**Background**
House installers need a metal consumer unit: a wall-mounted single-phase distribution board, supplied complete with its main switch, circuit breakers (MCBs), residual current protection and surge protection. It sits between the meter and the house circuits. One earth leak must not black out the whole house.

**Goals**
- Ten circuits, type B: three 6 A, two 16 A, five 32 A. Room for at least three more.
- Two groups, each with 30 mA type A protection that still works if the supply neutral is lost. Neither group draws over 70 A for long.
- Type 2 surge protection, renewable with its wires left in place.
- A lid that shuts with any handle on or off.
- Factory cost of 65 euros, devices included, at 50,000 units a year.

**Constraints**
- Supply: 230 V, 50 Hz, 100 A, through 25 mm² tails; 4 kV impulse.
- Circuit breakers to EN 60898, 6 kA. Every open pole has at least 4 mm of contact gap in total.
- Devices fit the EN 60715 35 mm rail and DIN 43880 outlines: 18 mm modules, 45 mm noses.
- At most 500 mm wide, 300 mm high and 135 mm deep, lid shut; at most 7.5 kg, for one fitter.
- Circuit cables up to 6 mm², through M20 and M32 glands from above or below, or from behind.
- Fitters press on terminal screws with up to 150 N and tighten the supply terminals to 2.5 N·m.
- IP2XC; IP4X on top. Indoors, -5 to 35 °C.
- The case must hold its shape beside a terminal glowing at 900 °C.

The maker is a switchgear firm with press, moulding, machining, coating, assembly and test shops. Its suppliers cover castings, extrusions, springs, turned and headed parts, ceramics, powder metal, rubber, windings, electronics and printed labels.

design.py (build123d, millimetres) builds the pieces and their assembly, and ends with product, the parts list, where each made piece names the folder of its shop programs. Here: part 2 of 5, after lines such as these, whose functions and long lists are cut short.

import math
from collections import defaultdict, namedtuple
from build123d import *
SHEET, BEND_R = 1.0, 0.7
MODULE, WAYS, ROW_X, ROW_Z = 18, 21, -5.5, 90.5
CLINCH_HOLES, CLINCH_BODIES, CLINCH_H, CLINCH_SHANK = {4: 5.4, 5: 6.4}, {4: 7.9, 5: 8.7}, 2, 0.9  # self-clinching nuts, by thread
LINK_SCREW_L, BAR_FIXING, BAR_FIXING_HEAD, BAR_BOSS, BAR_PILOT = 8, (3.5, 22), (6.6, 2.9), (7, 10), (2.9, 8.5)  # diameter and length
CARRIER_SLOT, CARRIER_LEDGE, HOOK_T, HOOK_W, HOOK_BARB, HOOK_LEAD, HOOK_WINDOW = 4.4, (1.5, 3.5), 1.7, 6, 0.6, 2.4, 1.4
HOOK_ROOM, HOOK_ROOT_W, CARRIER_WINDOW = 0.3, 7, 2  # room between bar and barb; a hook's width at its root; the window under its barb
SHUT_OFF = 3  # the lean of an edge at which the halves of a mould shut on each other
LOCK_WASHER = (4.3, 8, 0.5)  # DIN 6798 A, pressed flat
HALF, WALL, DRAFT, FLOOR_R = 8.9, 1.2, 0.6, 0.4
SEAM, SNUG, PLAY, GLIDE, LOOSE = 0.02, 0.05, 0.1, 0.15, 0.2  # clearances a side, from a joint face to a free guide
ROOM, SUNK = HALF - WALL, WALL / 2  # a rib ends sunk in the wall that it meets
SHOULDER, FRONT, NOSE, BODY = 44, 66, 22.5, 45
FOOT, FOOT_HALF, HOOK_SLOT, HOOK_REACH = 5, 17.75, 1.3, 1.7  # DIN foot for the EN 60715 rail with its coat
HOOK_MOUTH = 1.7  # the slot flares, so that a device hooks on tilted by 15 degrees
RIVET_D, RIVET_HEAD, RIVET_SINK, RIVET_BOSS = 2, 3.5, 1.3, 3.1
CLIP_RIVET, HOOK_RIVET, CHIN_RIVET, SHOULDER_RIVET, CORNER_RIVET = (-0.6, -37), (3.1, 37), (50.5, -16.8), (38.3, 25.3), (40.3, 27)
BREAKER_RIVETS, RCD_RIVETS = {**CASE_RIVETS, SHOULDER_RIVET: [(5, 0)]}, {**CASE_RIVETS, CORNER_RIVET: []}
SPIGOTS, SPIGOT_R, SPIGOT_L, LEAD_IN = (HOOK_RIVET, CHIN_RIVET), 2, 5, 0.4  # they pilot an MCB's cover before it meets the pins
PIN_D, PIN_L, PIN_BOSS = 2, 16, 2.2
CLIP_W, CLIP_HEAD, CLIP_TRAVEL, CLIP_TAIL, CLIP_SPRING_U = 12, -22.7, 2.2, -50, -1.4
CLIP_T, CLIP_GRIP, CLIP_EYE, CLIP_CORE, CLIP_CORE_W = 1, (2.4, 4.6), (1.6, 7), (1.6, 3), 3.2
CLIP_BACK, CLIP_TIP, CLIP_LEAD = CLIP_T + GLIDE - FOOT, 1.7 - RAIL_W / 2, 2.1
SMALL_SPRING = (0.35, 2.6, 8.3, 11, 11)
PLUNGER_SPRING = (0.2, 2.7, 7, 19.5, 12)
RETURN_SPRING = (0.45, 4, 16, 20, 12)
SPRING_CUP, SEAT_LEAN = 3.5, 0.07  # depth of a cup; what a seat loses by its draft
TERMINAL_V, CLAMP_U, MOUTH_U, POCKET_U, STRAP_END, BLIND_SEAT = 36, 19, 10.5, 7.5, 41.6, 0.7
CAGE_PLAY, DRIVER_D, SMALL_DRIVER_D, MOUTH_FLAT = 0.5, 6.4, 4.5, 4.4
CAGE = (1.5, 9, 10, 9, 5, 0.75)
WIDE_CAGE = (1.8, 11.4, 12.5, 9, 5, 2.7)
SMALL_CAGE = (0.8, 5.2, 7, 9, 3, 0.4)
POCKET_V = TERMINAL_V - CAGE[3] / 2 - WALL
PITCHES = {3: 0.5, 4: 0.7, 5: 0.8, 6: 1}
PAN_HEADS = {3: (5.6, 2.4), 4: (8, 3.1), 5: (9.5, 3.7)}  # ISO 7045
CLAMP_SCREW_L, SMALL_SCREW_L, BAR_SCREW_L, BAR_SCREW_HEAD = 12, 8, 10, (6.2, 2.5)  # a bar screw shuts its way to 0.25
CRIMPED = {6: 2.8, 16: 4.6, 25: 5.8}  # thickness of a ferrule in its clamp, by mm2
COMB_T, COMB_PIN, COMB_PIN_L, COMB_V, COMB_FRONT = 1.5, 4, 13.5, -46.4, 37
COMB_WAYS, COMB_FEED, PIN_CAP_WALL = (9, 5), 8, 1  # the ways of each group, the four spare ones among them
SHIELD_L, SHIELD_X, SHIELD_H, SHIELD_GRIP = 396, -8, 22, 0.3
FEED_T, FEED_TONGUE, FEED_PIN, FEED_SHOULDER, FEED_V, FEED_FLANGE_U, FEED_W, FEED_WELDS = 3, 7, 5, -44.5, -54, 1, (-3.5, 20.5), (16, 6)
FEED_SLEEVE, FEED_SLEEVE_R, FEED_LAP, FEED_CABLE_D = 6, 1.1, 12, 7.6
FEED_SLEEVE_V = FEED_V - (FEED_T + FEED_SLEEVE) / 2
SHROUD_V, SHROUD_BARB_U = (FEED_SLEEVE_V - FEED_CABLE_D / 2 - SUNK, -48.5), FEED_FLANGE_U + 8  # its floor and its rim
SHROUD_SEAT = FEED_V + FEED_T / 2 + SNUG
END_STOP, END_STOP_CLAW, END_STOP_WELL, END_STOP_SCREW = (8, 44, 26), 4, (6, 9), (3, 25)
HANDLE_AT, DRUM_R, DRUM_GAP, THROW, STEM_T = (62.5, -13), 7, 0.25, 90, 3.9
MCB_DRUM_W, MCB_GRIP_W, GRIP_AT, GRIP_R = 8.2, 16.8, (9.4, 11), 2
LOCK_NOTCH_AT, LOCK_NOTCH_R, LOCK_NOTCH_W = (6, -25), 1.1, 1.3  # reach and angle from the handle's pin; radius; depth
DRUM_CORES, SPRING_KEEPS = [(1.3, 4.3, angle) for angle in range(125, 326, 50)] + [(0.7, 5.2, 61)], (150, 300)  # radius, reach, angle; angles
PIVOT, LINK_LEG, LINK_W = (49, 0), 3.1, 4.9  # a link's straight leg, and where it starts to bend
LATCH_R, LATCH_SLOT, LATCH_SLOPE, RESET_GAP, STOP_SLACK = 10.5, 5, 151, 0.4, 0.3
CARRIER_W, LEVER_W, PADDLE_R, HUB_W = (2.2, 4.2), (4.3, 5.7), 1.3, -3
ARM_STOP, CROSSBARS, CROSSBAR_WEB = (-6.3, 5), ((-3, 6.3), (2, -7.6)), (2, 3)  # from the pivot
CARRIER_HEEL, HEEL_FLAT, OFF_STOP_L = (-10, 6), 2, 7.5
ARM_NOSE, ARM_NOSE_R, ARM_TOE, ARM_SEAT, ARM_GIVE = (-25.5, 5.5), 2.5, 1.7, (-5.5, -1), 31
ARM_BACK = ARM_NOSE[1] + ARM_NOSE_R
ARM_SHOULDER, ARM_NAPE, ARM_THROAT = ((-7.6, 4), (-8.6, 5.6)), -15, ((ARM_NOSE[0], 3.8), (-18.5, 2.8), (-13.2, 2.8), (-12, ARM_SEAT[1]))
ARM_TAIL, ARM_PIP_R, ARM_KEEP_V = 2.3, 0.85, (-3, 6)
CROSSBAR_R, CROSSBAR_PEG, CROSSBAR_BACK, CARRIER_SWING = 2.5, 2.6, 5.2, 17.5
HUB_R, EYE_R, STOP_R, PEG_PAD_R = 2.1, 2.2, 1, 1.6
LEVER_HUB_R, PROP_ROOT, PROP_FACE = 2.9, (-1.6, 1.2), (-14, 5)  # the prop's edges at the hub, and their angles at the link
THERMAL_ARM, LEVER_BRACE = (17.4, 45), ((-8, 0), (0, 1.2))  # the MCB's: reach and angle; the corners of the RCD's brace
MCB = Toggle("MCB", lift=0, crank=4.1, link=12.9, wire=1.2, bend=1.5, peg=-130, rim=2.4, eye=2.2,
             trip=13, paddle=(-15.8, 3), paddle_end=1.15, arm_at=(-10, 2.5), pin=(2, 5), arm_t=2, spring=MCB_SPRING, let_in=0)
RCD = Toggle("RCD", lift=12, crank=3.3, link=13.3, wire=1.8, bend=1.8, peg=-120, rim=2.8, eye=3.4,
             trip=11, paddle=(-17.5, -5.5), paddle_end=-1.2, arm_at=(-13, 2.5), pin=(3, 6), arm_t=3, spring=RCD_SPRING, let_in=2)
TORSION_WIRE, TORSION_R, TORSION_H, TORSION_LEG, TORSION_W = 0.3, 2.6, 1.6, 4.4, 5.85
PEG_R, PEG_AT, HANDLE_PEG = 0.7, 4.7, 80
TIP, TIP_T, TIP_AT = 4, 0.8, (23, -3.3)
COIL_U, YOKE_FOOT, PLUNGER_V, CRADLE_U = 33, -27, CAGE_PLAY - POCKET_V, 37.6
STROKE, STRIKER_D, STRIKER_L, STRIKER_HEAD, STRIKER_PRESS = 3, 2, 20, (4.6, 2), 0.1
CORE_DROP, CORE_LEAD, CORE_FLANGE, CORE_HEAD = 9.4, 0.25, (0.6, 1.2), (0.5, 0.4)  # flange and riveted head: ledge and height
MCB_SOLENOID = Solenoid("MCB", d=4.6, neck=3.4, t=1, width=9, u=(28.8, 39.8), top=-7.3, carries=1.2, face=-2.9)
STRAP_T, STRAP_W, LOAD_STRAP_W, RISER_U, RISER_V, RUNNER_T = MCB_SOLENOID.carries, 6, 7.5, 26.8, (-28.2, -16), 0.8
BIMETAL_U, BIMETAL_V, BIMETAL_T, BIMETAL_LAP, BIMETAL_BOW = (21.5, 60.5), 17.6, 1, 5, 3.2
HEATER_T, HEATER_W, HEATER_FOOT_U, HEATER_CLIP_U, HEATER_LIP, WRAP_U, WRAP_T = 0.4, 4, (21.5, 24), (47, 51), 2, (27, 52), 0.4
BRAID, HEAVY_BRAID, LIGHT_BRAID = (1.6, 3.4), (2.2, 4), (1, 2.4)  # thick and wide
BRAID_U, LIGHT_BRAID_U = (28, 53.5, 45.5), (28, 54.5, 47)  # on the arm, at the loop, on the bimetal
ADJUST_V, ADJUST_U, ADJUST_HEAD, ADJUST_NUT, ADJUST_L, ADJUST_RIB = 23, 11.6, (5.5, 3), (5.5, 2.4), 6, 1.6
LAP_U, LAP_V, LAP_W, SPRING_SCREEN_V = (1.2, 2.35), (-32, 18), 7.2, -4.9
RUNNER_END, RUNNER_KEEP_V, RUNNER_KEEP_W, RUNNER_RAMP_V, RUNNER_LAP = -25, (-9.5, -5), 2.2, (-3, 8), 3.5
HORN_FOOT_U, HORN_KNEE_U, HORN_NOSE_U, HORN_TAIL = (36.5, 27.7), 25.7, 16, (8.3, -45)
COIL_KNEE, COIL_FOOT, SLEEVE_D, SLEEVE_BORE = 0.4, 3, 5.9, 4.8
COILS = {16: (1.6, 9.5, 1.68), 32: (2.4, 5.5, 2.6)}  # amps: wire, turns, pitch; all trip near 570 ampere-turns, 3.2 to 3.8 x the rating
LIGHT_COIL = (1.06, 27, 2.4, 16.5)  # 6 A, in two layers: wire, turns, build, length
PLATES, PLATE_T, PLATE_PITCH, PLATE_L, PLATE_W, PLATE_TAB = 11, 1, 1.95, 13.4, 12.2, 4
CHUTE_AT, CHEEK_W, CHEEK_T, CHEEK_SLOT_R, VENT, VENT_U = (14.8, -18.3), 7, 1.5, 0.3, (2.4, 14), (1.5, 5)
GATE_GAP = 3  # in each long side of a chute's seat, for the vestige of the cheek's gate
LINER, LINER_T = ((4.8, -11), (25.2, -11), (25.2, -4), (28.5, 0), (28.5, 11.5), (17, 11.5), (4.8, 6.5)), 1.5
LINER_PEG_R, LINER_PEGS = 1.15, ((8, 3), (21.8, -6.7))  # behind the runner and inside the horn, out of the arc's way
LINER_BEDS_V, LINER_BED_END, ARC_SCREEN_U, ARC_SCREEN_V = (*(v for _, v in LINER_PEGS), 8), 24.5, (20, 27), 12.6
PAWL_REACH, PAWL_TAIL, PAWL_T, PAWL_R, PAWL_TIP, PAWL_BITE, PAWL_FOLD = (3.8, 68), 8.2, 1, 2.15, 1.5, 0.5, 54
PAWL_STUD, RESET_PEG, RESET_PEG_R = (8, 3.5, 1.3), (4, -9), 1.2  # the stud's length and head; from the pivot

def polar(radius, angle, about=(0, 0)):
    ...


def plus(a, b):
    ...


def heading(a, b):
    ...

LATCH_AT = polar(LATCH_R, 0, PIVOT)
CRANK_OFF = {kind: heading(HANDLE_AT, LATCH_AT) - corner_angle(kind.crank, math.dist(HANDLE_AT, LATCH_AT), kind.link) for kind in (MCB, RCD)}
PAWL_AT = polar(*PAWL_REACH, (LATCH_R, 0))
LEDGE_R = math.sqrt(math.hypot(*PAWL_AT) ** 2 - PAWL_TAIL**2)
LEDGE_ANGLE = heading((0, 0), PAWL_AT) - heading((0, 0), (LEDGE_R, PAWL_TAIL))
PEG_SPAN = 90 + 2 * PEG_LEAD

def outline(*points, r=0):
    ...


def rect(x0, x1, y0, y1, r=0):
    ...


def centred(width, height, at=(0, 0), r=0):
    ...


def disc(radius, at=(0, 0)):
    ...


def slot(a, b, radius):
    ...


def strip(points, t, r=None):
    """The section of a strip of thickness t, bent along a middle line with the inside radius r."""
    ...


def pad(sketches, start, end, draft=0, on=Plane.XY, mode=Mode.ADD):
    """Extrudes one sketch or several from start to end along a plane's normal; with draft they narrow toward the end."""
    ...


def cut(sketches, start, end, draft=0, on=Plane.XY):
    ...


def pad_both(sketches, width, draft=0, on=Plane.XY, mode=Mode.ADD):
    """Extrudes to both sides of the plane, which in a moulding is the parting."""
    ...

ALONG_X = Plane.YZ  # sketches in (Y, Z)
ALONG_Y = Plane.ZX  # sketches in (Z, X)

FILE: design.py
def make_pin_cap():
    """Covers a comb's spare pin until a breaker is fitted there."""
    pin, root, tip = (COMB_PIN, COMB_T), COMB_V + COMB_T, COMB_V + COMB_PIN_L
    with BuildPart() as cap:
        pad(centred(*(size + 2 * PIN_CAP_WALL for size in pin), r=PIN_CAP_WALL), root, tip + PIN_CAP_WALL, on=ALONG_Y)
        cut(centred(*pin), root, tip, on=ALONG_Y)
    return cap.part


def make_feed_busbar():
    """Its tongue, on Z = 0, lies alone in the main switch's live clamp; its pin feeds the SPD, and both RCD feeds are lapped under its flange."""
    u, tip = CLAMP_U - FEED_T / 2, COMB_V + COMB_PIN_L
    with BuildPart() as bar:
        pad(strip([(u, FEED_SHOULDER), (u, FEED_V), (FEED_FLANGE_U, FEED_V)], FEED_T), *FEED_W)
        pad([rect(FEED_SHOULDER, tip, w - width / 2, w + width / 2) for w, width in ((0, FEED_TONGUE), (MODULE, FEED_PIN))],
            CLAMP_U - FEED_T, CLAMP_U, on=ALONG_X)
    return bar.part


def make_feed_sleeve():
    """Holds all the strands of a 16 mm2 feed. On the bench, one squeeze of a resistance welder fuses strands, sleeve and bar over its whole length."""
    with BuildPart() as sleeve:
        pad(centred(FEED_SLEEVE, FEED_SLEEVE, r=FEED_SLEEVE_R) - centred(CRIMPED[16], CRIMPED[16], r=FLOOR_R), 0, FEED_LAP)
    return sleeve.part


def shroud_plan(grown):
    """The feed busbar seen from below, in (Z, X), grown all round."""
    return rect(FEED_W[0] - grown, FEED_W[1] + grown, FEED_FLANGE_U - grown, CLAMP_U + grown, grown + LOOSE)


def shroud_windows():
    """The tapering rooms from the floor's underside up to both barbs."""
    under = SHROUD_V[0] - WALL
    with BuildPart() as rooms:
        pad([centred(2 * HOOK_WINDOW, HOOK_ROOT_W, (edge, SHROUD_BARB_U)) for edge in FEED_W], under, SHROUD_SEAT, SHUT_OFF, on=ALONG_Y)
        pad(shroud_plan(2 * LOOSE + SNUG), under, SHROUD_SEAT, DRAFT, on=ALONG_Y, mode=Mode.INTERSECT)
    return rooms.part


def shroud_notches():
    """The ways out for both feeds, in (Y, Z)."""
    r, rim = FEED_CABLE_D / 2 + GLIDE, SHROUD_V[1]
    mouth = r + (rim - FEED_SLEEVE_V) * math.tan(math.radians(SHUT_OFF))
    return [disc(r, (FEED_SLEEVE_V, w)) + outline((FEED_SLEEVE_V, w - r), (FEED_SLEEVE_V, w + r), (rim, w + mouth), (rim, w - mouth))
            for w in FEED_WELDS]


def make_feed_shroud():
    """A cup that snaps over the feed busbar's flange from below, and keeps fingers and incoming cables off the bar and its sleeves."""
    (floor, rim), seat = SHROUD_V, SHROUD_SEAT
    barb = [(0, SUNK), (0, -HOOK_BARB), (SUNK, -HOOK_BARB), (HOOK_LEAD, SUNK)]
    with BuildPart() as shroud:
        pad(shroud_plan(WALL + LOOSE), floor - WALL, rim, -DRAFT, on=ALONG_Y)
        cut(shroud_plan(LOOSE), floor, rim, -DRAFT, on=ALONG_Y)
        cut(shroud_notches(), FEED_FLANGE_U - 2 * WALL, FEED_FLANGE_U, on=ALONG_X)
        pad([centred(WALL + LOOSE, HOOK_W, (w, SHROUD_BARB_U)) for w in (SUNK, sum(FEED_WELDS) / 2)], floor, FEED_V - FEED_T / 2, DRAFT, on=ALONG_Y)
        add(shroud_windows(), mode=Mode.SUBTRACT)
        pad_both([outline(*[(seat + v, edge + way * w) for v, w in barb]) for edge, way in zip(FEED_W, (-1, 1))],
                 HOOK_W - 2 * LOOSE, on=ALONG_X.offset(SHROUD_BARB_U))
    return shroud.part


def make_end_stop():
    """Its screw bears in the trough of the EN 60715 rail, and draws two claws against the lips; slackened, it slides along to make room for a further breaker."""
    (width, high, deep), (well, sunk) = END_STOP, END_STOP_WELL
    with BuildPart() as block:
        pad_both(rect(-END_STOP_CLAW, deep, -high / 2, high / 2, WALL), width)
        pad_both([rect(-SHEET, PLAY, -FOOT_HALF, FOOT_HALF), rect(-END_STOP_CLAW, 0, CLIP_TIP, -CLIP_TIP)], width, mode=Mode.SUBTRACT)
        cut(disc(well / 2), deep, deep - sunk, on=ALONG_X)
        cut(disc(END_STOP_SCREW[0] / 2), 0, deep, on=ALONG_X)
    return block.part


def make_busbar_shield():
    """An extrusion whose two lips lean together and grip the combs with their edges."""
    top, edge = COMB_V + PLAY + WALL, CLAMP_U + 2 * COMB_T
    with BuildSketch() as section:
        add(rect(COMB_FRONT, COMB_FRONT + WALL, top - SHIELD_H, top))
        for face, way in ((COMB_V, 1), (COMB_V - COMB_T, -1)):
            lip = [(COMB_FRONT, PLAY), (edge + WALL, -SHIELD_GRIP), (edge, LOOSE), (edge, WALL - SHIELD_GRIP), (COMB_FRONT, PLAY + WALL)]
            add(outline(*[(u, face + way * v) for u, v in lip]))
    with BuildPart() as shield:
        pad_both(section.sketch, SHIELD_L)
    return shield.part


# ---------------------------------------------------------------- Standard parts and springs
def pan_screw(d, length, head=None):
    across, high = head or PAN_HEADS[d]
    with BuildPart() as screw:
        with BuildSketch(Plane.XZ):
            with BuildLine():
                Polyline((0.3 * across, high), (0, high), (0, -length), (0.38 * d, -length),
                         (d / 2, 0.12 * d - length), (d / 2, 0), (across / 2, 0), (across / 2, 0.45 * high))
                TangentArc((across / 2, 0.45 * high), (0.3 * across, high), tangent=(0, 1))
            make_face()
        revolve(axis=Axis.Z)
        for arm in (centred(d, 0.22 * d), centred(0.22 * d, d)):
            cut(arm, high, 0.4 * high)
    return screw.part


def make_top_screw():
    with BuildPart() as screw:
        with BuildSketch(Plane.XZ):
            with BuildLine():
                Polyline((1.6, 2.2), (0, 2.2), (0, -8), (1.5, -8), (2, -7.5), (2, 0), (3.8, 0), (3.8, 0.4))
                RadiusArc((3.8, 0.4), (1.6, 2.2), -4.4)
            make_face()
        revolve(axis=Axis.Z)
        cut(outline(*[polar(1.45, 60 * k) for k in range(6)]), 0.8, 2.2)
    return screw.part


def hex_nut(d, flats, high):
    with BuildPart() as nut:
        with BuildSketch():
            RegularPolygon(flats / 2, 6, major_radius=False)
            Circle(d / 2, mode=Mode.SUBTRACT)
        extrude(amount=high)
    return nut.part


def make_lock_washer():
    bore, outside, t = LOCK_WASHER
    with BuildPart() as washer:
        pad(disc(outside / 2) - disc(bore / 2), 0, t)
    return washer.part


def clinch_nut(d):
    with BuildPart() as nut:
        pad(disc(CLINCH_BODIES[d] / 2), 0, CLINCH_H)
        pad(disc(CLINCH_HOLES[d] / 2), -CLINCH_SHANK, 0)
        cut(disc(d / 2), -CLINCH_SHANK, CLINCH_H)
    return nut.part


def set_screw(d, length):
    with BuildPart() as screw:
        pad(disc(d / 2), -length, 0)
        chamfer(screw.edges().sort_by(Axis.Z)[0], d / 10)
        cut(outline(*[polar(0.29 * d, 60 * k) for k in range(6)]), -d / 2, 0)
    return screw.part


def make_calibration_screw():
    """Its head is trapped between two ribs of the case, and its nut is welded behind the load strap, so it moves the bimetal both ways:
    0.1 at the trip pin for 10 degrees. It clamps nothing: it is turned, against some 20 N, until the breaker trips at 1.3 times its rating,
    and locked with lacquer."""
    across, high = ADJUST_HEAD
    with BuildPart() as screw:
        pad(disc(1.5), -ADJUST_L, 0)
        pad(disc(across / 2), 0, high)
        chamfer([screw.edges().sort_by(Axis.Z)[end] for end in (0, -1)], 0.3)
        cut(outline(*[polar(1.45, 60 * k) for k in range(6)]), 0.45 * high, high)
    return screw.part


def make_bar_fixing_screw():
    d, length = BAR_FIXING
    with BuildPart() as screw:
        add(pan_screw(d, length, BAR_FIXING_HEAD))
        with BuildSketch(Plane.XZ):
            add(outline((d / 10, -length), (d / 2, -length), (d / 2, 0.8 * d - length)))
        revolve(axis=Axis.Z, mode=Mode.SUBTRACT)
    return screw.part


def dowel(d, length):
    with BuildPart() as pin:
        pad(disc(d / 2), 0, length)
        chamfer(pin.edges().filter_by(GeomType.CIRCLE), d / 10)
    return pin.part


def rivet_grip(poles):
    return round(2 * (poles * HALF - RIVET_SINK), 1)


def rivet(poles):
    grip, head, high = rivet_grip(poles), RIVET_HEAD / 2, 0.6 * RIVET_D
    with BuildPart() as part:
        with BuildSketch(Plane.XZ):
            with BuildLine():
                Polyline((head, 0), (RIVET_D / 2, 0), (RIVET_D / 2, -grip), (head, -grip))
                TangentArc((0, high), (head, 0), tangent=(1, 0))
                TangentArc((0, -grip - high), (head, -grip), tangent=(1, 0))
                Line((0, high), (0, -grip - high))
            make_face()
        revolve(axis=Axis.Z)
    return part.part


def coil_spring(sizes):
    wire, outside, fitted = sizes[:3]
    with BuildPart() as spring:
        pad(disc(outside / 2) - disc(outside / 2 - wire), 0, fitted)
    return spring.part


def make_small_spring():
    return coil_spring(SMALL_SPRING)


def make_plunger_spring():
    return coil_spring(PLUNGER_SPRING)


def make_return_spring():
    return coil_spring(RETURN_SPRING)


def make_torsion_spring():
    """The lower leg presses clockwise, the upper one against it: 1.2 N mm as fitted, 3 on a handle that is on. Its turns are one ring"""
    r = TORSION_WIRE / 2
    with BuildPart() as spring:
        pad(disc(TORSION_R + r + 0.02) - disc(TORSION_R - r - 0.02), 0, TORSION_H)
        pad(disc(r, (-TORSION_R, r + 0.02)), 0, TORSION_LEG, on=ALONG_X)
        pad(disc(r, (TORSION_H - r - 0.02, -TORSION_R)), 0, TORSION_LEG, on=ALONG_Y)
    return spring.part


# ---------------------------------------------------------------- Features of a case half
def case_outline(low, high, front, inset=0.0, nose=NOSE):
    """A device seen from the side; a front behind the shoulders is a bay. With an inset, the room inside."""
    i, step = inset, math.copysign(inset, front - SHOULDER)
    face = [(SHOULDER - i, low + i), (SHOULDER - i, step - nose), (front - i, step - nose), (front - i, nose - step),
            (SHOULDER - i, nose - step), (SHOULDER - i, high - i), (i - FOOT, high - i), (i - FOOT, FOOT_HALF + i)]
    if inset:
        return outline(*face, (i, FOOT_HALF + i), (i, low + i))
    hook = [(-2.8, FOOT_HALF - HOOK_REACH), (-HOOK_MOUTH, FOOT_HALF - HOOK_REACH), (-HOOK_SLOT, FOOT_HALF)]
    return outline(*face, *hook, (0, FOOT_HALF), (0, -FOOT_HALF), (-FOOT, -FOOT_HALF), (-FOOT, low))


def level_rib(v, start, end):
    return rect(start, end, v - WALL / 2, v + WALL / 2)


def upright_rib(u, start, end):
    return rect(u - WALL / 2, u + WALL / 2, start, end)


def ribs(side, sketches, short=0.0):
    """Ribs and bosses that rise from the floor, and stop short of the parting."""
    pad(sketches, side * ROOM, side * short, DRAFT)


def notch(side, sketches, depth):
    cut(sketches, 0, side * depth, DRAFT)


def round_roots(half, side):
    """Rounds the root of each wall, rib and boss that rises from the floor by more than the radius."""
    floor = half.faces().filter_by(Plane.XY).filter_by(lambda face: abs(side * face.center().Z - ROOM) < SEAM)
    standing = set(half.faces().filter_by(lambda face: side * face.center().Z < ROOM - FLOOR_R / 2).edges())
    fillet([edge for edge in floor.edges() if edge in standing], FLOOR_R)


def tray(side, low=-BODY, high=BODY, front=FRONT, bump=None, nose=NOSE, inner=False):
    """An inner tray is moulded back to back with another, so its outside is drafted from the floor."""
    outside, inside = case_outline(low, high, front, 0, nose), case_outline(low, high, front, WALL, nose)
    if bump:
        outside, inside = outside + disc(DRUM_R, bump), inside + disc(DRUM_R - WALL, bump)
    pad(outside, *((side * HALF, 0) if inner else (0, side * HALF)), DRAFT)
    notch(side, inside, ROOM)


def brow(side, carries, spans, front=FRONT, inner=False, t=WALL, drum=None):
    """The flat of the front belongs to one half and laps over the other, so that the label face has no seam; it ends at the handle's drum."""
    gap = 0 if carries else SEAM
    flats = [rect(front - t - gap, front + gap, low - gap, high + gap) for low, high in spans]
    if drum:
        flats = [flat - disc(DRUM_R + DRUM_GAP - gap, drum) for flat in flats]
    if carries:
        pad(flats, side * HALF * inner, -side * HALF, DRAFT)
    else:
        cut(flats, 0, side * HALF, -DRAFT)


def rivet_bosses(side, places, inner=False):
    """A boss that stands clear of its wall has a thin web; one that touches it has a wide one."""
    for at, webs in places.items():
        boss = disc(RIVET_BOSS)
        for web in webs:
            reach = math.hypot(*web)
            half = WALL / 2 if reach > RIVET_BOSS + 1 else RIVET_BOSS - SUNK
            boss += Rot(0, 0, heading((0, 0), web)) * rect(0, reach, -half, half)
        ribs(side, Pos(at) * boss)
    cut([disc(RIVET_D / 2 + SNUG, at) for at in places], *((side * HALF, 0) if inner else (0, side * HALF)), -DRAFT)
    if not inner:
        cut([disc(RIVET_HEAD / 2 + PLAY, at) for at in places], side * HALF, side * (HALF - RIVET_SINK))


def clip_channel(side, low):
    """The way of the rail clip, the room of its spring, and coring beside them."""
    seat, lip, ledge = CLIP_HEAD - SMALL_SPRING[2], -FOOT_HALF - WALL, CLIP_HEAD - CLIP_TRAVEL
    back, roof, catch = CLIP_BACK - GLIDE, CLIP_BACK + CLIP_T + GLIDE, GLIDE - HOOK_SLOT
    cored = roof + WALL - PLAY
    way = outline((back, low - 1), (roof, low - 1), (roof, ledge), (0, ledge), (0, lip), (catch, lip), (catch, 1 - FOOT_HALF), (back, 1 - FOOT_HALF))
    notch(side, way, CLIP_W / 2 + LOOSE)
    cut(rect(back, 0, seat, ledge + 1), 0, side * (SMALL_SPRING[1] / 2 + GLIDE))
    notch(side, [rect(cored, 0, low + WALL, CLIP_RIVET[1] - RIVET_BOSS), rect(cored, 0, CLIP_RIVET[1] + RIVET_BOSS, seat - WALL),
                 rect(cored, 0, seat + 2 * LOOSE, ledge - WALL), rect(roof + LOOSE, 0, ledge + 2 * GLIDE, lip - 2 * GLIDE)], ROOM)


def chamber(side, v, strap_t, strap_w, cage=CAGE, seat=WALL + PLAY, screws=(0,), ledges=False):
    """The pocket of a lift terminal: it guides a cage for each screw, traps the screw's head and carries the strap at both ends.
    Ledges in the mouth's corners bed the strap, so that a screwdriver's thrust goes no further."""
    t, width, _, length, thread, _ = cage
    way, length, play = math.copysign(1, v), length + screws[-1] - screws[0], SNUG if ledges else PLAY
    inner, outer = (v + end * way * (length / 2 + CAGE_PLAY) for end in (-1, 1))
    head, across = CLAMP_U + strap_t + CLAMP_SCREW_L + PAN_HEADS[thread][1], (inner - way * SUNK, outer + way * SUNK)
    walls = [rect(POCKET_U, SHOULDER - SUNK, inner, inner - way * WALL), rect(POCKET_U, SHOULDER - SUNK, outer, outer + way * WALL)]
    ribs(side, [*walls, rect(POCKET_U, POCKET_U + WALL + LOOSE, *across), rect(head - PLAY, head + WALL, *across)])
    if width / 2 + t + CAGE_PLAY < ROOM:
        ribs(side, rect(POCKET_U + SUNK, head + SUNK, v - CAGE_PLAY, v + CAGE_PLAY), width / 2 + t + GLIDE)
    cut([disc(DRIVER_D / 2, (v + shift, 0)) for shift in screws], head - 1, SHOULDER + 1, on=ALONG_X)
    with BuildPart(mode=Mode.PRIVATE) as mouth:  # comb terminal mouth
        pad(rect(MOUTH_U, CLAMP_U, outer - way, outer + way * length), 0, side * width / 2, DRAFT)
        if ledges:
            corner = (side * MOUTH_FLAT / 2, CLAMP_U)
            cut(outline(corner, plus(corner, (side * width, 0)), plus(corner, (side * width, -width))), v, outer + way * length, on=ALONG_Y)
    add(mouth.part, mode=Mode.SUBTRACT)
    notch(side, rect(CLAMP_U - play, CLAMP_U + strap_t + play, inner - way * 2, outer + way * seat), strap_w / 2 + PLAY)


def pin_boss(side, at, short):
    ribs(side, disc(PIN_BOSS, at), short)
    cut(disc(PIN_D / 2 + SEAM, at), side * short, side * (PIN_L / 2 + SNUG))
    cut(disc(PIN_D / 2 + LEAD_IN, at), side * short, side * (short + LEAD_IN), 45)


def toggle_seats(side, lift, drum_w):
    at = plus(HANDLE_AT, (0, lift))
    notch(side, disc(DRUM_R + DRUM_GAP, at), drum_w / 2 + LOOSE)  # its edges stop the handle's stem
    pin_boss(side, at, drum_w / 2 + PLAY)


def spring_peg(at, drum_w):
    """The fixed leg of the handle's spring bears on it, in the right half."""
    ribs(-1, disc(PEG_R, polar(PEG_AT, HANDLE_PEG + PEG_SPAN, at)), (drum_w + TORSION_WIRE) / 2)


def lock_notch(side, at):
    """A lock-off clip hooks into the cheek beside the handle; a pad inside backs the notch."""
    reach, angle = LOCK_NOTCH_AT
    sector = outline(at, polar(2 * DRUM_R, angle - 28, at), polar(2 * DRUM_R, angle + 28, at))
    ribs(side, (disc(DRUM_R - WALL / 2, at) - disc(reach - LOCK_NOTCH_R - 0.8, at)) & sector, ROOM - LOCK_NOTCH_W)
    cut(slot(polar(reach, angle, at), polar(2 * DRUM_R, angle, at), LOCK_NOTCH_R), side * HALF, side * (HALF - LOCK_NOTCH_W), DRAFT)


def chute_seat(side, at, plates, open_behind=False):
    """A low frame round the cheek of an arc chute whose plates are stacked along u; its root stays square for the cheek's edge"""
    length, width = cheek_length(plates) + 2 * PLAY, CHEEK_W + 2 * PLAY
    frame = centred(length + 2 * (WALL + LOOSE), width + 2 * WALL, at, FLOOR_R) - centred(length, width, at) - centred(GATE_GAP, 2 * width, at)
    ribs(side, frame - rect(0, at[0] - length / 2 + PLAY, -BODY, BODY) if open_behind else frame, PLATE_W / 2 + LOOSE)


def arc_vents(side, edge, double_wall=True):
    """Two slots at the rear of the top or bottom edge; in a double wall a rib keeps their gas from the terminal's mouth."""
    end = math.copysign(1, edge)
    if double_wall:
        ribs(side, rect(MOUTH_U - 1.6, MOUTH_U - 0.2, end * STRAP_END, edge - end * SUNK))
    notch(side, [rect(u, u + VENT[0], edge + end, edge - 2 * end) for u in VENT_U], VENT[1] / 2)


def spring_seat(kind):
    return PIVOT[0] + ARM_SEAT[0], PIVOT[1] + kind.lift + ARM_SEAT[1] + kind.let_in - kind.spring[2]


def spring_cup(kind, screen=None):
    """Floor and cheeks round the contact spring; with a screen, the rear cheek goes up to that height."""
    (u, seat), r = spring_seat(kind), kind.spring[1] / 2 + GLIDE
    return [rect(u - r - 1, u + r + 1, seat - WALL, seat + SEAT_LEAN),
            *[upright_rib(u + end * (r + WALL / 2), seat - 1, top or seat + SPRING_CUP) for end, top in ((-1, screen), (1, None))]]


def off_stop(side, lift):
    """A carrier that falls open lands on this rib, so that the returning link runs out along its slot and latches again."""
    u, v = plus(plus(PIVOT, CARRIER_HEEL), (0, lift))
    ribs(side, upright_rib(u, v, v + OFF_STOP_L), CARRIER_W[0] + LOOSE)


def arm_seats(side, kind, boss_short, keeps_arm, cup):
    """Cup of the contact spring and a rib beside it, boss of the carrier's pin, and a rib that keeps the arm on its own."""
    u, seat = spring_seat(kind)
    if cup:
        ribs(side, spring_cup(kind))
    ribs(side, upright_rib(u, seat + (-SUNK if cup or keeps_arm else LOOSE), seat + SPRING_CUP), kind.spring[1] / 2 + GLIDE)
    pin_boss(side, plus(PIVOT, (0, kind.lift)), boss_short)
    if keeps_arm:
        ribs(side, upright_rib(PIVOT[0] + kind.arm_at[0] - kind.pin[0] / 2 - 1, *(v + kind.lift for v in ARM_KEEP_V)), kind.arm_t / 2 + GLIDE)


def solenoid_cradle(side, solenoid):
    """Ribs that hold the yoke by its foot and its top, with a way through for the plunger."""
    (rear, front), eye = solenoid.u, solenoid.d + 2 * LOOSE
    ribs(side, [upright_rib(CRADLE_U, -POCKET_V, solenoid.top + WALL), rect(rear - WALL, SHOULDER - SUNK, YOKE_FOOT - WALL - LOOSE, YOKE_FOOT + solenoid.t)])
    notch(side, rect(rear - PLAY, front + PLAY, YOKE_FOOT - SEAT_LEAN, solenoid.top + SEAT_LEAN), solenoid.width / 2 + SNUG)
    notch(side, centred(eye, 4 * WALL, (COIL_U, YOKE_FOOT)), eye / 2)


# ---------------------------------------------------------------- Pieces that the devices share
def bent_strap(line, t, width, r):
    with BuildPart() as strap:
        pad_both(strip(line, t, r), width)
    return strap.part


def cage_fold(sizes):
    """Middle line in (Z, X), thickness, width and bend radius of a cage's strip."""
    t, width, depth, length, _, r = sizes
    side, first, second = (width + t) / 2, depth + t / 2, depth + 1.5 * t + 0.05
    return [(width / 2 - 0.85 * r, first), (-side, first), (-side, -t / 2), (side, -t / 2), (side, second), (r - side, second)], t, length, r


def cage(sizes):
    """A strip folded into a box, lapped and tapped in front. The inside of its back is at X = 0."""
    _, _, depth, _, thread, _ = sizes
    line, t, length, r = cage_fold(sizes)
    with BuildPart() as box:
        pad_both(strip(line, t, r), length, on=ALONG_Y)
        cut(disc(thread / 2), depth - 0.5, depth + 3 * t, on=ALONG_X)
    return box.part


def cage_threads(sizes):
    t, _, depth, _, thread, _ = sizes
    return [{"male": False, "d": thread, "pitch": PITCHES[thread], "from": [depth, 0, 0], "to": [depth + 2 * t, 0, 0]}]


def make_cage():
    return cage(CAGE)


def make_wide_cage():
    return cage(WIDE_CAGE)


def make_small_cage():
    return cage(SMALL_CAGE)


def make_rail_clip():
    """The catch reaches 1.7 behind the EN 60715 rail's lower lip, lets go with 0.5 to spare, and has a lead-in at its back."""
    back, tip, front, lip = CLIP_BACK, CLIP_TIP, -GLIDE, -FOOT_HALF - WALL - SEAT_LEAN
    grip, neck = plus((back, CLIP_TAIL), CLIP_GRIP)
    tail = [(back, CLIP_TAIL), (grip, CLIP_TAIL), (grip, neck), (back + CLIP_T, neck)]
    head = [(back + CLIP_T, CLIP_HEAD), (front, CLIP_HEAD), (front, lip), (-HOOK_SLOT, lip),
            (-HOOK_SLOT, tip), (back + CLIP_LEAD, tip), (back, tip - CLIP_LEAD)]
    with BuildPart() as clip:
        pad(rect(CLIP_TAIL - 1, 0, -CLIP_W / 2, CLIP_W / 2), back, front, DRAFT, on=ALONG_X)
        with BuildSketch() as side_view:
            add(outline(*tail, *head))
            for root, radius in ((tail[-1], CLIP_T / 2), (head[0], CLIP_T / 4)):
                fillet(side_view.vertices().sort_by_distance((*root, 0))[0], radius)
        extrude(amount=CLIP_W, both=True, mode=Mode.INTERSECT)
        cut(centred(*CLIP_EYE, ((CLIP_TAIL + neck) / 2, 0)), back, 0, -DRAFT, on=ALONG_X)  # for a screwdriver
        cut([centred(*CLIP_CORE, ((CLIP_HEAD + lip) / 2, side * CLIP_CORE_W), FLOOR_R) for side in (-1, 1)], front, back + WALL, 1, on=ALONG_X)
    return clip.part


def drum_profile():
    """Drum and stem of a toggle, blended where they meet."""
    with BuildSketch() as side_view:
        add([disc(DRUM_R), slot((0, 0), polar(GRIP_AT[0], -THROW / 2), STEM_T / 2)])
        fillet([corner for corner in side_view.vertices() if corner.Y < -1 and math.isclose(math.hypot(corner.X, corner.Y), DRUM_R)], FLOOR_R)
    return side_view.sketch


def drum_features(kind, width):
    """Peg and keeps of the return spring, eyes for pin and link, and coring"""
    pad(disc(PEG_R, polar(PEG_AT, HANDLE_PEG)), -width / 2, PLAY - ROOM, DRAFT)
    pad([disc(WALL / 2, polar(TORSION_R + TORSION_WIRE, angle)) for angle in SPRING_KEEPS], -width / 2, PLAY - TORSION_W, DRAFT)
    pad_both([disc(PIN_D / 2 + PLAY), disc(kind.wire / 2 + SNUG, polar(kind.crank, CRANK_OFF[kind]))], width, mode=Mode.SUBTRACT)
    pad_both([disc(radius, polar(*place)) for radius, *place in DRUM_CORES], width, -DRAFT, mode=Mode.SUBTRACT)


def link(kind):
    leg = LINK_LEG + kind.bend
    with BuildPart() as staple:
        with BuildLine():
            FilletPolyline((0, 0, -leg), (0, 0, 0), (kind.link, 0, 0), (kind.link, 0, -leg), radius=kind.bend)
        with BuildSketch(Plane.XY.offset(-leg)):
            Circle(kind.wire / 2)
        sweep()
    return staple.part


def carrier_features(kind, hand, back, outline_=None):
    """Plate, hub, and the seat and stop of the contact arm; hand is the side of the arm on which the plate lies."""
    near, far, heel = hand * CARRIER_W[0], hand * back, CARRIER_HEEL[1] - kind.rim
    rim = [(0, 0), kind.arm_at, (kind.arm_at[0], heel), (CARRIER_HEEL[0] + HEEL_FLAT, heel),
           *([CROSSBARS[0], (0, 0), CROSSBARS[1]] if kind is RCD else [ARM_STOP, (0, 0)])]
    rear = Sketch() + [slot(a, b, kind.rim) for a, b in zip(rim, rim[1:])]
    pad(rear + outline_ if outline_ else rear, far, near)
    pad(disc(HUB_R), near, hand * HUB_W, DRAFT)
    pad(disc(kind.pin[0] / 2 + 1, kind.arm_at), near, hand * (kind.arm_t / 2 + PLAY))
    pad(disc(STOP_R, ARM_STOP), near, hand * (2 * GLIDE - kind.arm_t / 2), DRAFT)
    cut([disc(PIN_D / 2 + PLAY), disc((kind.pin[0] - SEAM) / 2, kind.arm_at)], far, hand * HUB_W)
    if kind is RCD:  # relieved beside its wider spring
        cut(slot(plus(ARM_SEAT, (0, SUNK)), plus(ARM_SEAT, (0, -kind.spring[2])), EYE_R), near, hand * (kind.spring[1] / 2 + GLIDE))


def make_mcb_carrier():
    """The link's leg lies at the outer end of a slot that leans 22 degrees to its thrust, more than friction holds. When the trip lever
    lets go it slides in, and the carrier falls open, even with the handle held on."""
    latch, peg = (LATCH_R, 0), polar(PEG_AT, MCB.peg)
    escape, root, half = polar(LATCH_SLOT, LATCH_SLOPE, latch), MCB.rim - 2 * LOOSE, MCB.eye - LOOSE
    web = outline((0, -root), (LATCH_R, -half), polar(half, heading((0, 0), escape) + 90, escape), (0, root))
    with BuildPart() as carrier:
        carrier_features(MCB, 1, CARRIER_W[1], slot(latch, escape, MCB.eye) + web + slot((0, 0), peg, PEG_PAD_R))
        pad(disc(PEG_R, peg), CARRIER_W[1], ROOM - PEG_R)
        cut(slot(latch, escape, MCB.wire / 2 + 0.08), *CARRIER_W)
    return carrier.part


def make_rcd_carrier():
    """It takes the link's 89 N by the pawl's stud, in a long boss, at under 30 MPa. The link's leg swings free in the curved slot,
    whose end only stops the returning pawl. The low peg resets the relay as the contacts open."""
    latch, peg, (reach, angle) = (LATCH_R, 0), polar(PEG_AT, RCD.peg), PAWL_REACH
    web = outline(CROSSBARS[1], (LATCH_R, LOOSE - RCD.eye), PAWL_AT, polar(PAWL_R, angle, PAWL_AT), (LATCH_R - 1, CROSSBARS[0][1]), CROSSBARS[0])
    pads = [disc(RCD.eye, latch), disc(PAWL_R, PAWL_AT), slot((0, 0), peg, PEG_PAD_R), slot(CROSSBARS[1], RESET_PEG, PEG_PAD_R)]
    with BuildSketch() as swing:
        with BuildLine(mode=Mode.PRIVATE):
            way = CenterArc(PAWL_AT, reach, angle + 180 - PAWL_FOLD - 2, PAWL_FOLD + 2)
        SlotArc(way, RCD.wire + 2 * LOOSE + PLAY)
    with BuildPart() as carrier:
        carrier_features(RCD, 1, CARRIER_W[1], web + pads)
        pad(disc(PEG_R, peg), CARRIER_W[1], ROOM - PEG_R)
        pad([disc(HUB_R, PAWL_AT), disc(RESET_PEG_R, RESET_PEG)], CARRIER_W[0], HUB_W, DRAFT)
        cut([swing.sketch, *[disc(CROSSBAR_PEG / 2, at) for at in CROSSBARS]], *CARRIER_W)
        cut(disc((PIN_D - SEAM) / 2, PAWL_AT), HUB_W, CARRIER_W[1])
    return carrier.part


def make_latch_pawl():
    """Drawn about the carrier's pivot. The link thrusts in its eye, steel on steel, 1.3 beside its pin: so only 13 N reach the trip lever, by the flat of its tail, at 24 MPa.
    Let go, it folds and the carrier falls open, even with the handle held on. The returning handle draws it back."""
    eye, face = (LATCH_R, 0), LEDGE_R
    tail = outline((face, -PAWL_BITE / 2), (face + PAWL_TIP, 0), (face + PAWL_R, PAWL_TAIL - PAWL_REACH[0]), (face, PAWL_TAIL))
    with BuildSketch() as blank:
        add([slot(PAWL_AT, eye, PAWL_R), Rot(0, 0, LEDGE_ANGLE) * tail])
        fillet(blank.vertices().sort_by_distance((*polar(face, LEDGE_ANGLE), 0))[1:4], PAWL_T / 2)
    with BuildPart() as pawl:
        pad(blank.sketch, 0, PAWL_T)
        cut([disc(PIN_D / 2 + SNUG, PAWL_AT), disc(RCD.wire / 2 + PLAY, eye)], 0, PAWL_T)
    return pawl.part

def make_pawl_stud():
    length, across, high = PAWL_STUD
    with BuildPart() as stud:
        pad(disc(PIN_D / 2), -length, 0)
        chamfer(stud.edges().sort_by(Axis.Z)[0], LOOSE)
        pad(disc(across / 2), 0, high)
        fillet(stud.edges().sort_by(Axis.Z)[-1], high - LOOSE)
    return stud.part


def trip_lever(kind):
    """Its prop stands under the link's leg (in an RCD under the pawl's tail), in line with the pivot, so that the latch load of 10 N does not turn it.
    With the pins' play taken up it lets go after 3 degrees (in an RCD 3.5), within 1 mm at the paddle.
    The latch takes a dab of PFPE grease: the paddle then needs 0.9 N."""
    paddle, slack = kind.paddle, math.degrees((STOP_SLACK - SNUG) / PEG_AT)
    stop, peg = (polar(PEG_AT, kind.peg + slack), polar(PEG_AT, kind.peg + kind.trip - slack)), polar(PEG_AT, kind.peg + PEG_SPAN)
    plate = disc(LEVER_HUB_R) + slot((0, 0), paddle, PADDLE_R) + slot(*stop, EYE_R) + slot((0, 0), peg, PEG_PAD_R - PLAY)
    with BuildPart() as lever:
        if kind is MCB:
            wedge = outline((0, PROP_ROOT[0]), *(polar(LATCH_R + 1, angle) for angle in PROP_FACE), (0, PROP_ROOT[1]))
            pad(plate + (disc(LATCH_R - kind.wire / 2 - RESET_GAP) & wedge) + slot((0, 0), polar(*THERMAL_ARM), STOP_R + LOOSE), *LEVER_W)
            pad(disc(STOP_R, polar(*THERMAL_ARM)), LEVER_W[0], -WALL, DRAFT)
        else:
            prop = Rot(0, 0, LEDGE_ANGLE) * rect(0, LEDGE_R - LOOSE, PROP_ROOT[0], PAWL_BITE / 2)
            pad(plate + prop + slot(paddle, LEVER_BRACE[0], PADDLE_R) + slot(*LEVER_BRACE, PADDLE_R), *LEVER_W)
        pad(disc(PADDLE_R - LOOSE, paddle), LEVER_W[0], kind.paddle_end, DRAFT)
        pad(disc(PEG_R, peg), LEVER_W[1], ROOM - PLAY)
        cut([disc(PIN_D / 2 + PLAY), slot(*stop, PEG_R + STOP_SLACK)], *LEVER_W)
    return lever.part


def contact_arm(kind, front, nose=()):
    """Drawn about its own pin. One spring under its tail opens a gap of 4.6 and, past the touch, presses the nose on the fixed tip."""
    u, v = plus(ARM_SEAT, (0, kind.let_in))
    with BuildSketch() as blank:
        add(outline((u + ARM_TAIL, v), (u + ARM_TAIL, ARM_STOP[1] - STOP_R), *ARM_SHOULDER, *front))
        fillet([corner for corner in blank.vertices() if not nose or corner.X > ARM_NOSE[0] + 1], kind.arm_t / 4)
        add([*nose, slot((u, v + 1), (u, v - SUNK), ARM_PIP_R)])
    with BuildPart() as arm:
        pad_both(Pos(-kind.arm_at[0], -kind.arm_at[1]) * blank.sketch - disc(kind.pin[0] / 2 + SNUG), kind.arm_t)
    return arm.part


def yoke_strip(solenoid):
    """Middle line, thickness, width and inside radius."""
    (rear, front), t = solenoid.u, solenoid.t
    low, high, back = YOKE_FOOT + t / 2, solenoid.top - t / 2, front - t / 2
    return [(rear, high), (back, high), (back, low), (rear, low)], t, solenoid.width, t / 2


def yoke(solenoid):
    with BuildPart() as frame:
        add(bent_strap(*yoke_strip(solenoid)))
        cut(slot((0, solenoid.u[0]), (0, COIL_U), solenoid.neck / 2 + SNUG), solenoid.top - solenoid.t, solenoid.top, on=ALONG_Y)
        cut(disc(solenoid.d / 2 + LOOSE, (0, COIL_U)), YOKE_FOOT, YOKE_FOOT + solenoid.t, on=ALONG_Y)
    return frame.part


def core_side(solenoid):
    """A fixed core's flank, from its pole face up to the end of its neck."""
    r, (ledge, high), neck = solenoid.d / 2, CORE_FLANGE, solenoid.neck / 2
    shoulder = solenoid.top - solenoid.t - solenoid.face + CORE_DROP
    return [(r - CORE_LEAD, 0), (r, CORE_LEAD), (r, shoulder - high), (r + ledge, shoulder - high), (r + ledge, shoulder),
            (neck, shoulder), (neck, shoulder + solenoid.t + solenoid.carries)]


def fixed_core(solenoid, head=CORE_HEAD):
    """The flange traps the coil's sleeve; the neck lies in the yoke's fork and is riveted over."""
    side = core_side(solenoid)
    length = side[-1][1]
    with BuildPart() as core:
        with BuildSketch(Plane.XZ):
            add(outline((0, 0), *side, (0, length)))
        revolve(axis=Axis.Z)
        pad(disc(solenoid.neck / 2 + head[0]), length, length + head[1])
        cut(disc(STRIKER_D / 2 + PLAY), 0, length + head[1])
    return core.part


def plunger_levels(solenoid):
    """From a plunger's tail: the striker's foot, the spring's seat and the pole face."""
    pole = solenoid.face - CORE_DROP - PLUNGER_V
    return solenoid.face - STRIKER_L - PLUNGER_V, pole - PLUNGER_SPRING[2], pole - STROKE


def plunger(solenoid):
    """Its tail takes the flux sideways from the yoke's eye, and rests on plastic. Its spring of 1.05 N holds it at 3 x the rating;
    at 5 x it drives the trip lever with 1 N rising to 2. The latch lets go within 2 of its 3 of stroke."""
    foot, seat, length = plunger_levels(solenoid)
    with BuildPart() as part:
        pad(disc(solenoid.d / 2), 0, length)
        cut(disc(PLUNGER_SPRING[1] / 2 + PLAY), seat, length)
        cut(disc((STRIKER_D - STRIKER_PRESS) / 2), foot, seat)  # the striker is pressed home to its floor
    return part.part


def make_striker():
    """It insulates, so that it adds nothing to the gap between open contacts. Its face is at Z = 0."""
    with BuildPart() as striker:
        pad(disc(STRIKER_D / 2), 0, -STRIKER_L)
        chamfer(striker.edges().sort_by(Axis.Z)[0], LOOSE)
        pad(disc(STRIKER_HEAD[0] / 2), 0, -STRIKER_HEAD[1])
    return striker.part


def braid_loop(section, places, back, seat):
    """Flat braid, doubled between the arm's back and a seat above it."""
    (t, width), (start, loop, end) = section, places
    low, high = back + t / 2, seat - t / 2
    return bent_strap([(start, low), (loop, low), (loop, high), (end, high)], t, width, (high - low - t - PLAY) / 2)


def make_contact_tip():
    with BuildPart() as tip:
        pad(centred(TIP, TIP, r=0.5), 0, TIP_T)
    return tip.part


# ---------------------------------------------------------------- MCB
def mcb_half(side):
    """The case (side -1) takes every piece; its inner rear wall, spring cup, pegs and spigots stand on across the seam into the cover."""
    case, runner_face = side < 0, RUNNER_U[0] + RUNNER_T / 2 + PLAY
    head_side, head_top = (ADJUST_HEAD[0] + WALL) / 2 + PLAY, ADJUST_U - ADJUST_HEAD[1] - SNUG
    rear = SUNK if case else LAP_U[1] + PLAY
    with BuildPart() as half:
        tray(side, bump=HANDLE_AT)
        toggle_seats(side, 0, MCB_DRUM_W)
        # Beds of the arc liner, and the screen before the bimetal
        ribs(side, [level_rib(v, rear, LINER_BED_END) for v in LINER_BEDS_V], STRAP_W / 2 + LINER_T + SNUG)
        ribs(side, level_rib(ARC_SCREEN_V, *ARC_SCREEN_U))
        solenoid_cradle(side, MCB_SOLENOID)
        # Seats of the runner and the calibration screw's head
        ribs(side, [rect(runner_face, runner_face + WALL, *RUNNER_KEEP_V),
                    rect(rear, runner_face + WALL, RUNNER_END - PLAY - WALL, RUNNER_END - PLAY)], RUNNER_KEEP_W)
        for end, face in ((-1, head_top), (1, ADJUST_U - SEAT_LEAN)):
            ribs(side, [rect(face, face + end * ADJUST_RIB, ADJUST_V - head_side, POCKET_V + SUNK),
                        level_rib(ADJUST_V + end * head_side, head_top - SUNK, ADJUST_U + SUNK)])
        cut(disc(1.6, (ADJUST_V, 0)), -FOOT, STRAP_U, on=ALONG_X)
        arm_seats(side, MCB, PLAY - HUB_W if case else LEVER_W[1] + PLAY, case, False)
        for end in (-1, 1):
            chamber(side, end * TERMINAL_V, STRAP_T, LOAD_STRAP_W if end > 0 else STRAP_W, ledges=end > 0)
        arc_vents(side, -BODY)
        rivet_bosses(side, BREAKER_RIVETS)
        clip_channel(side, -BODY)
        if case:
            # The inner wall closes the seam between arc chamber and rail: the way round it is 13 long
            ribs(side, rect(SUNK, sum(LAP_U) / 2, *LAP_V))
            pad([rect(*LAP_U, *LAP_V), *spring_cup(MCB, SPRING_SCREEN_V)], -ROOM, LAP_W, DRAFT)
            pad([disc(LINER_PEG_R, at) for at in LINER_PEGS], -ROOM, STRAP_W / 2 + LINER_T, DRAFT)
            pad([disc(SPIGOT_R, at) for at in SPIGOTS], 0, SPIGOT_L, DRAFT)
            chamfer(half.edges().filter_by(GeomType.CIRCLE).filter_by_position(Axis.Z, SPIGOT_L - SEAM, SPIGOT_L + SEAM), LEAD_IN)
            cut([disc(RIVET_D / 2 + SNUG, at) for at in SPIGOTS], 0, SPIGOT_L, -DRAFT)
        else:
            off_stop(side, 0)
            notch(side, [disc(SPIGOT_R + SNUG, at) for at in SPIGOTS], SPIGOT_L + LOOSE)
            notch(side, slot(polar(MCB.crank, CRANK_OFF[MCB], HANDLE_AT), LATCH_AT, MCB.wire / 2 + 2 * GLIDE), ROOM)  # room for the link
        round_roots(half, side)
        chute_seat(side, CHUTE_AT, PLATES, not case)
        lock_notch(side, HANDLE_AT)
        if case:
            spring_peg(HANDLE_AT, MCB_DRUM_W)
        brow(side, case, [(HANDLE_AT[1], NOSE)], drum=HANDLE_AT)
    return half.part


def make_mcb_case():
    return mcb_half(-1)


def make_mcb_cover():
    return mcb_half(1)


def make_mcb_arm():
    """Its nose is pressed home with 5.5 N. The striker meets its throat just after the latch has let go, and throws it open."""
    nose = slot(ARM_NOSE, plus(ARM_NOSE, (0, -ARM_TOE)), ARM_NOSE_R)
    return contact_arm(MCB, [(ARM_NAPE, ARM_BACK), (ARM_NOSE[0], ARM_BACK), *ARM_THROAT], [nose])


def make_mcb_handle():
    near, far = (polar(r, -THROW / 2) for r in GRIP_AT)
    with BuildPart() as handle:
        pad_both(slot(near, far, GRIP_R), MCB_GRIP_W, DRAFT)
        fillet(handle.edges().group_by(Axis.Z)[0] + handle.edges().group_by(Axis.Z)[-1], 1)
        pad_both(drum_profile(), MCB_DRUM_W, DRAFT)
        drum_features(MCB, MCB_DRUM_W)
    return handle.part


# Bent strips: middle line, thickness, width and inside radius
STRAP_U, HORN_V, HEEL_V = CLAMP_U + STRAP_T / 2, TIP_AT[1] - TIP_T - STRAP_T / 2, BIMETAL_V + STRAP_T / 2
RUNNER_U = (LAP_U[1] + SNUG + RUNNER_T / 2, CLAMP_U - RUNNER_T / 2)
LINE_STRAP = [(STRAP_U, -STRAP_END), (STRAP_U, RISER_V[0]), *((RISER_U, v) for v in RISER_V)], STRAP_T, STRAP_W, STRAP_T
HORN = [*((u, MCB_SOLENOID.top + STRAP_T / 2) for u in HORN_FOOT_U), (HORN_KNEE_U, HORN_V),
        (HORN_NOSE_U, HORN_V), polar(*HORN_TAIL, (HORN_NOSE_U, HORN_V))], STRAP_T, STRAP_W, STRAP_T
LOAD_STRAP = [(STRAP_U, STRAP_END), (STRAP_U, HEEL_V), (BIMETAL_U[0] + BIMETAL_LAP, HEEL_V)], STRAP_T, LOAD_STRAP_W, STRAP_T
RUNNER = [(RUNNER_U[0], RUNNER_END), *zip(RUNNER_U, RUNNER_RAMP_V), (RUNNER_U[1], ADJUST_V + RUNNER_LAP)], RUNNER_T, STRAP_W, RUNNER_T
HEATER_V = BIMETAL_V - BIMETAL_T - WRAP_T - HEATER_T / 2
HEATER = [*((u, HEATER_V + WRAP_T) for u in HEATER_FOOT_U), (WRAP_U[0] - 1, HEATER_V), (HEATER_CLIP_U[1], HEATER_V)], HEATER_T, HEATER_W, WRAP_T
SLEEVE_V, COIL_TOP = YOKE_FOOT + MCB_SOLENOID.t, MCB_SOLENOID.top - MCB_SOLENOID.t
SLEEVE_L = COIL_TOP - CORE_FLANGE[1] - SLEEVE_V


def make_line_strap():
    return bent_strap(*LINE_STRAP)


def make_contact_horn():
    """Its foot is riveted and brazed on the yoke. It carries the fixed tip, and leads the arc round to the first plate."""
    with BuildPart() as horn:
        add(bent_strap(*HORN))
        cut(disc(MCB_SOLENOID.neck / 2 + SNUG, (0, COIL_U)), MCB_SOLENOID.top, MCB_SOLENOID.top + STRAP_T, on=ALONG_Y)
    return horn.part


def make_load_strap():
    return bent_strap(*LOAD_STRAP)


def make_arc_runner():
    return bent_strap(*RUNNER)


def make_arc_liner():
    """Ceramic walls on both edges of runner and horn; the narrow way between them drives the arc into the chute."""
    with BuildPart() as liner:
        pad(outline(*LINER, r=1.5), 0, LINER_T)
        cut([disc(LINER_PEG_R + PLAY, at) for at in LINER_PEGS], 0, LINER_T)
    return liner.part


def round_bimetal(build):
    """The bimetal's section in (Y, Z), grown by what is wound on it."""
    return centred(BIMETAL_T + 2 * build, STRAP_W + 2 * build, (BIMETAL_V - BIMETAL_T / 2, 0), build)


def make_bimetal():
    """As drawn it unlatches the lever when it would bow by 1.8: 0.8 of gap, 0.5 of travel, and 0.5 that strip and strap give under the latch's friction.
    To DIN 1715 the 32 A strip is TB1577 (2.5 milliohms up to the braid), the 16 A one TB20110 (3.5), and the 6 A one the same with a heater.
    At 1.13, 1.3 and 1.45 times the rating they bow by 1.4, 1.8 and 2.3; 1.3, 1.7 and 2.2; 1.2, 1.6 and 2."""
    with BuildPart() as blade:
        pad(round_bimetal(0), *BIMETAL_U, on=ALONG_X)
    return blade.part


def make_heater_wrap():
    with BuildPart() as wrap:
        pad(round_bimetal(WRAP_T) - round_bimetal(0), *WRAP_U, on=ALONG_X)
    return wrap.part


def make_heater():
    """A ribbon of 22 milliohms, which bears 11,000 A2s; a 6 kA fault passes about 7,000.
    Its foot is welded at the bimetal's root; its clip grips the wrap and takes the braid."""
    line, t, width, radius = HEATER
    side, over = STRAP_W / 2 + WRAP_T + t / 2, BIMETAL_V + WRAP_T + t / 2
    half = [(over, side - HEATER_LIP), (over, side), (HEATER_V, side)]
    with BuildPart() as heater:
        pad_both(strip(line, t, radius), width)
        pad(strip([*half, *((v, -w) for v, w in half[::-1])], t, radius), *HEATER_CLIP_U, on=ALONG_X)
    return heater.part


def make_mcb_braid():
    return braid_loop(BRAID, BRAID_U, ARM_BACK, BIMETAL_V - BIMETAL_T)


def make_heavy_braid():
    return braid_loop(HEAVY_BRAID, BRAID_U, ARM_BACK, BIMETAL_V - BIMETAL_T)


def make_light_braid():
    return braid_loop(LIGHT_BRAID, LIGHT_BRAID_U, ARM_BACK, HEATER_V - HEATER_T / 2)


def trip_coil(amps):
    """Enamelled wire about Z, its top at the origin. Both leads run toward -X: the upper one is brazed under the yoke,
    the lower one turns up along the line strap's edge and is welded to it."""
    wire, turns, pitch = COILS[amps]
    radius, height, knee = (STRAP_W + wire) / 2, turns * pitch, wire + COIL_KNEE
    with BuildPart() as coil:
        with BuildLine(mode=Mode.PRIVATE):
            winding = Helix(pitch, height, radius, center=(0, 0, -height - wire / 2), mode=Mode.PRIVATE).rotate(Axis.Z, -90)
            halves = [winding.trim(k / (2 * turns), (k + 1) / (2 * turns)) for k in range(int(2 * turns))]
            low, high = winding @ 0 - (winding % 0) * 0.25, winding @ 1 + (winding % 1) * 0.3
            corner = Vector(RISER_U - COIL_U, low.Y, low.Z)
            lower = FilletPolyline(corner + Vector(0, 0, knee + COIL_FOOT), corner, low, winding @ 0, radius=knee)
            upper = FilletPolyline(winding @ 1, high, (MCB_SOLENOID.u[0] - COIL_U, high.Y, high.Z), radius=wire)
        with BuildSketch(Plane(lower @ 0, z_dir=lower % 0)):
            Circle(wire / 2)
        sweep(path=Wire([*lower.edges(), *halves, *upper.edges()]))
    return coil.part


def make_coil_6():
    """Its leads end like those of the other two."""
    wire, _, build, length = LIGHT_COIL
    aside, riser = (STRAP_W + wire) / 2, RISER_U - COIL_U
    with BuildPart() as coil:
        with BuildLine():
            lead = FilletPolyline((riser, -aside, RISER_V[1] - COIL_FOOT - COIL_TOP), (riser, -aside, -2 * wire), (-wire, -aside, -2 * wire), radius=wire)
        with BuildSketch(Plane(lead @ 0, z_dir=lead % 0)):
            Circle(wire / 2)
        sweep()
        pad(disc(STRAP_W / 2 + build) - disc(STRAP_W / 2), LOOSE - wire, LOOSE - wire - length)
        pad(disc(wire / 2, (aside, -wire / 2)), 0, MCB_SOLENOID.u[0] - COIL_U, on=ALONG_X)
    return coil.part


def make_coil_16():
    return trip_coil(16)
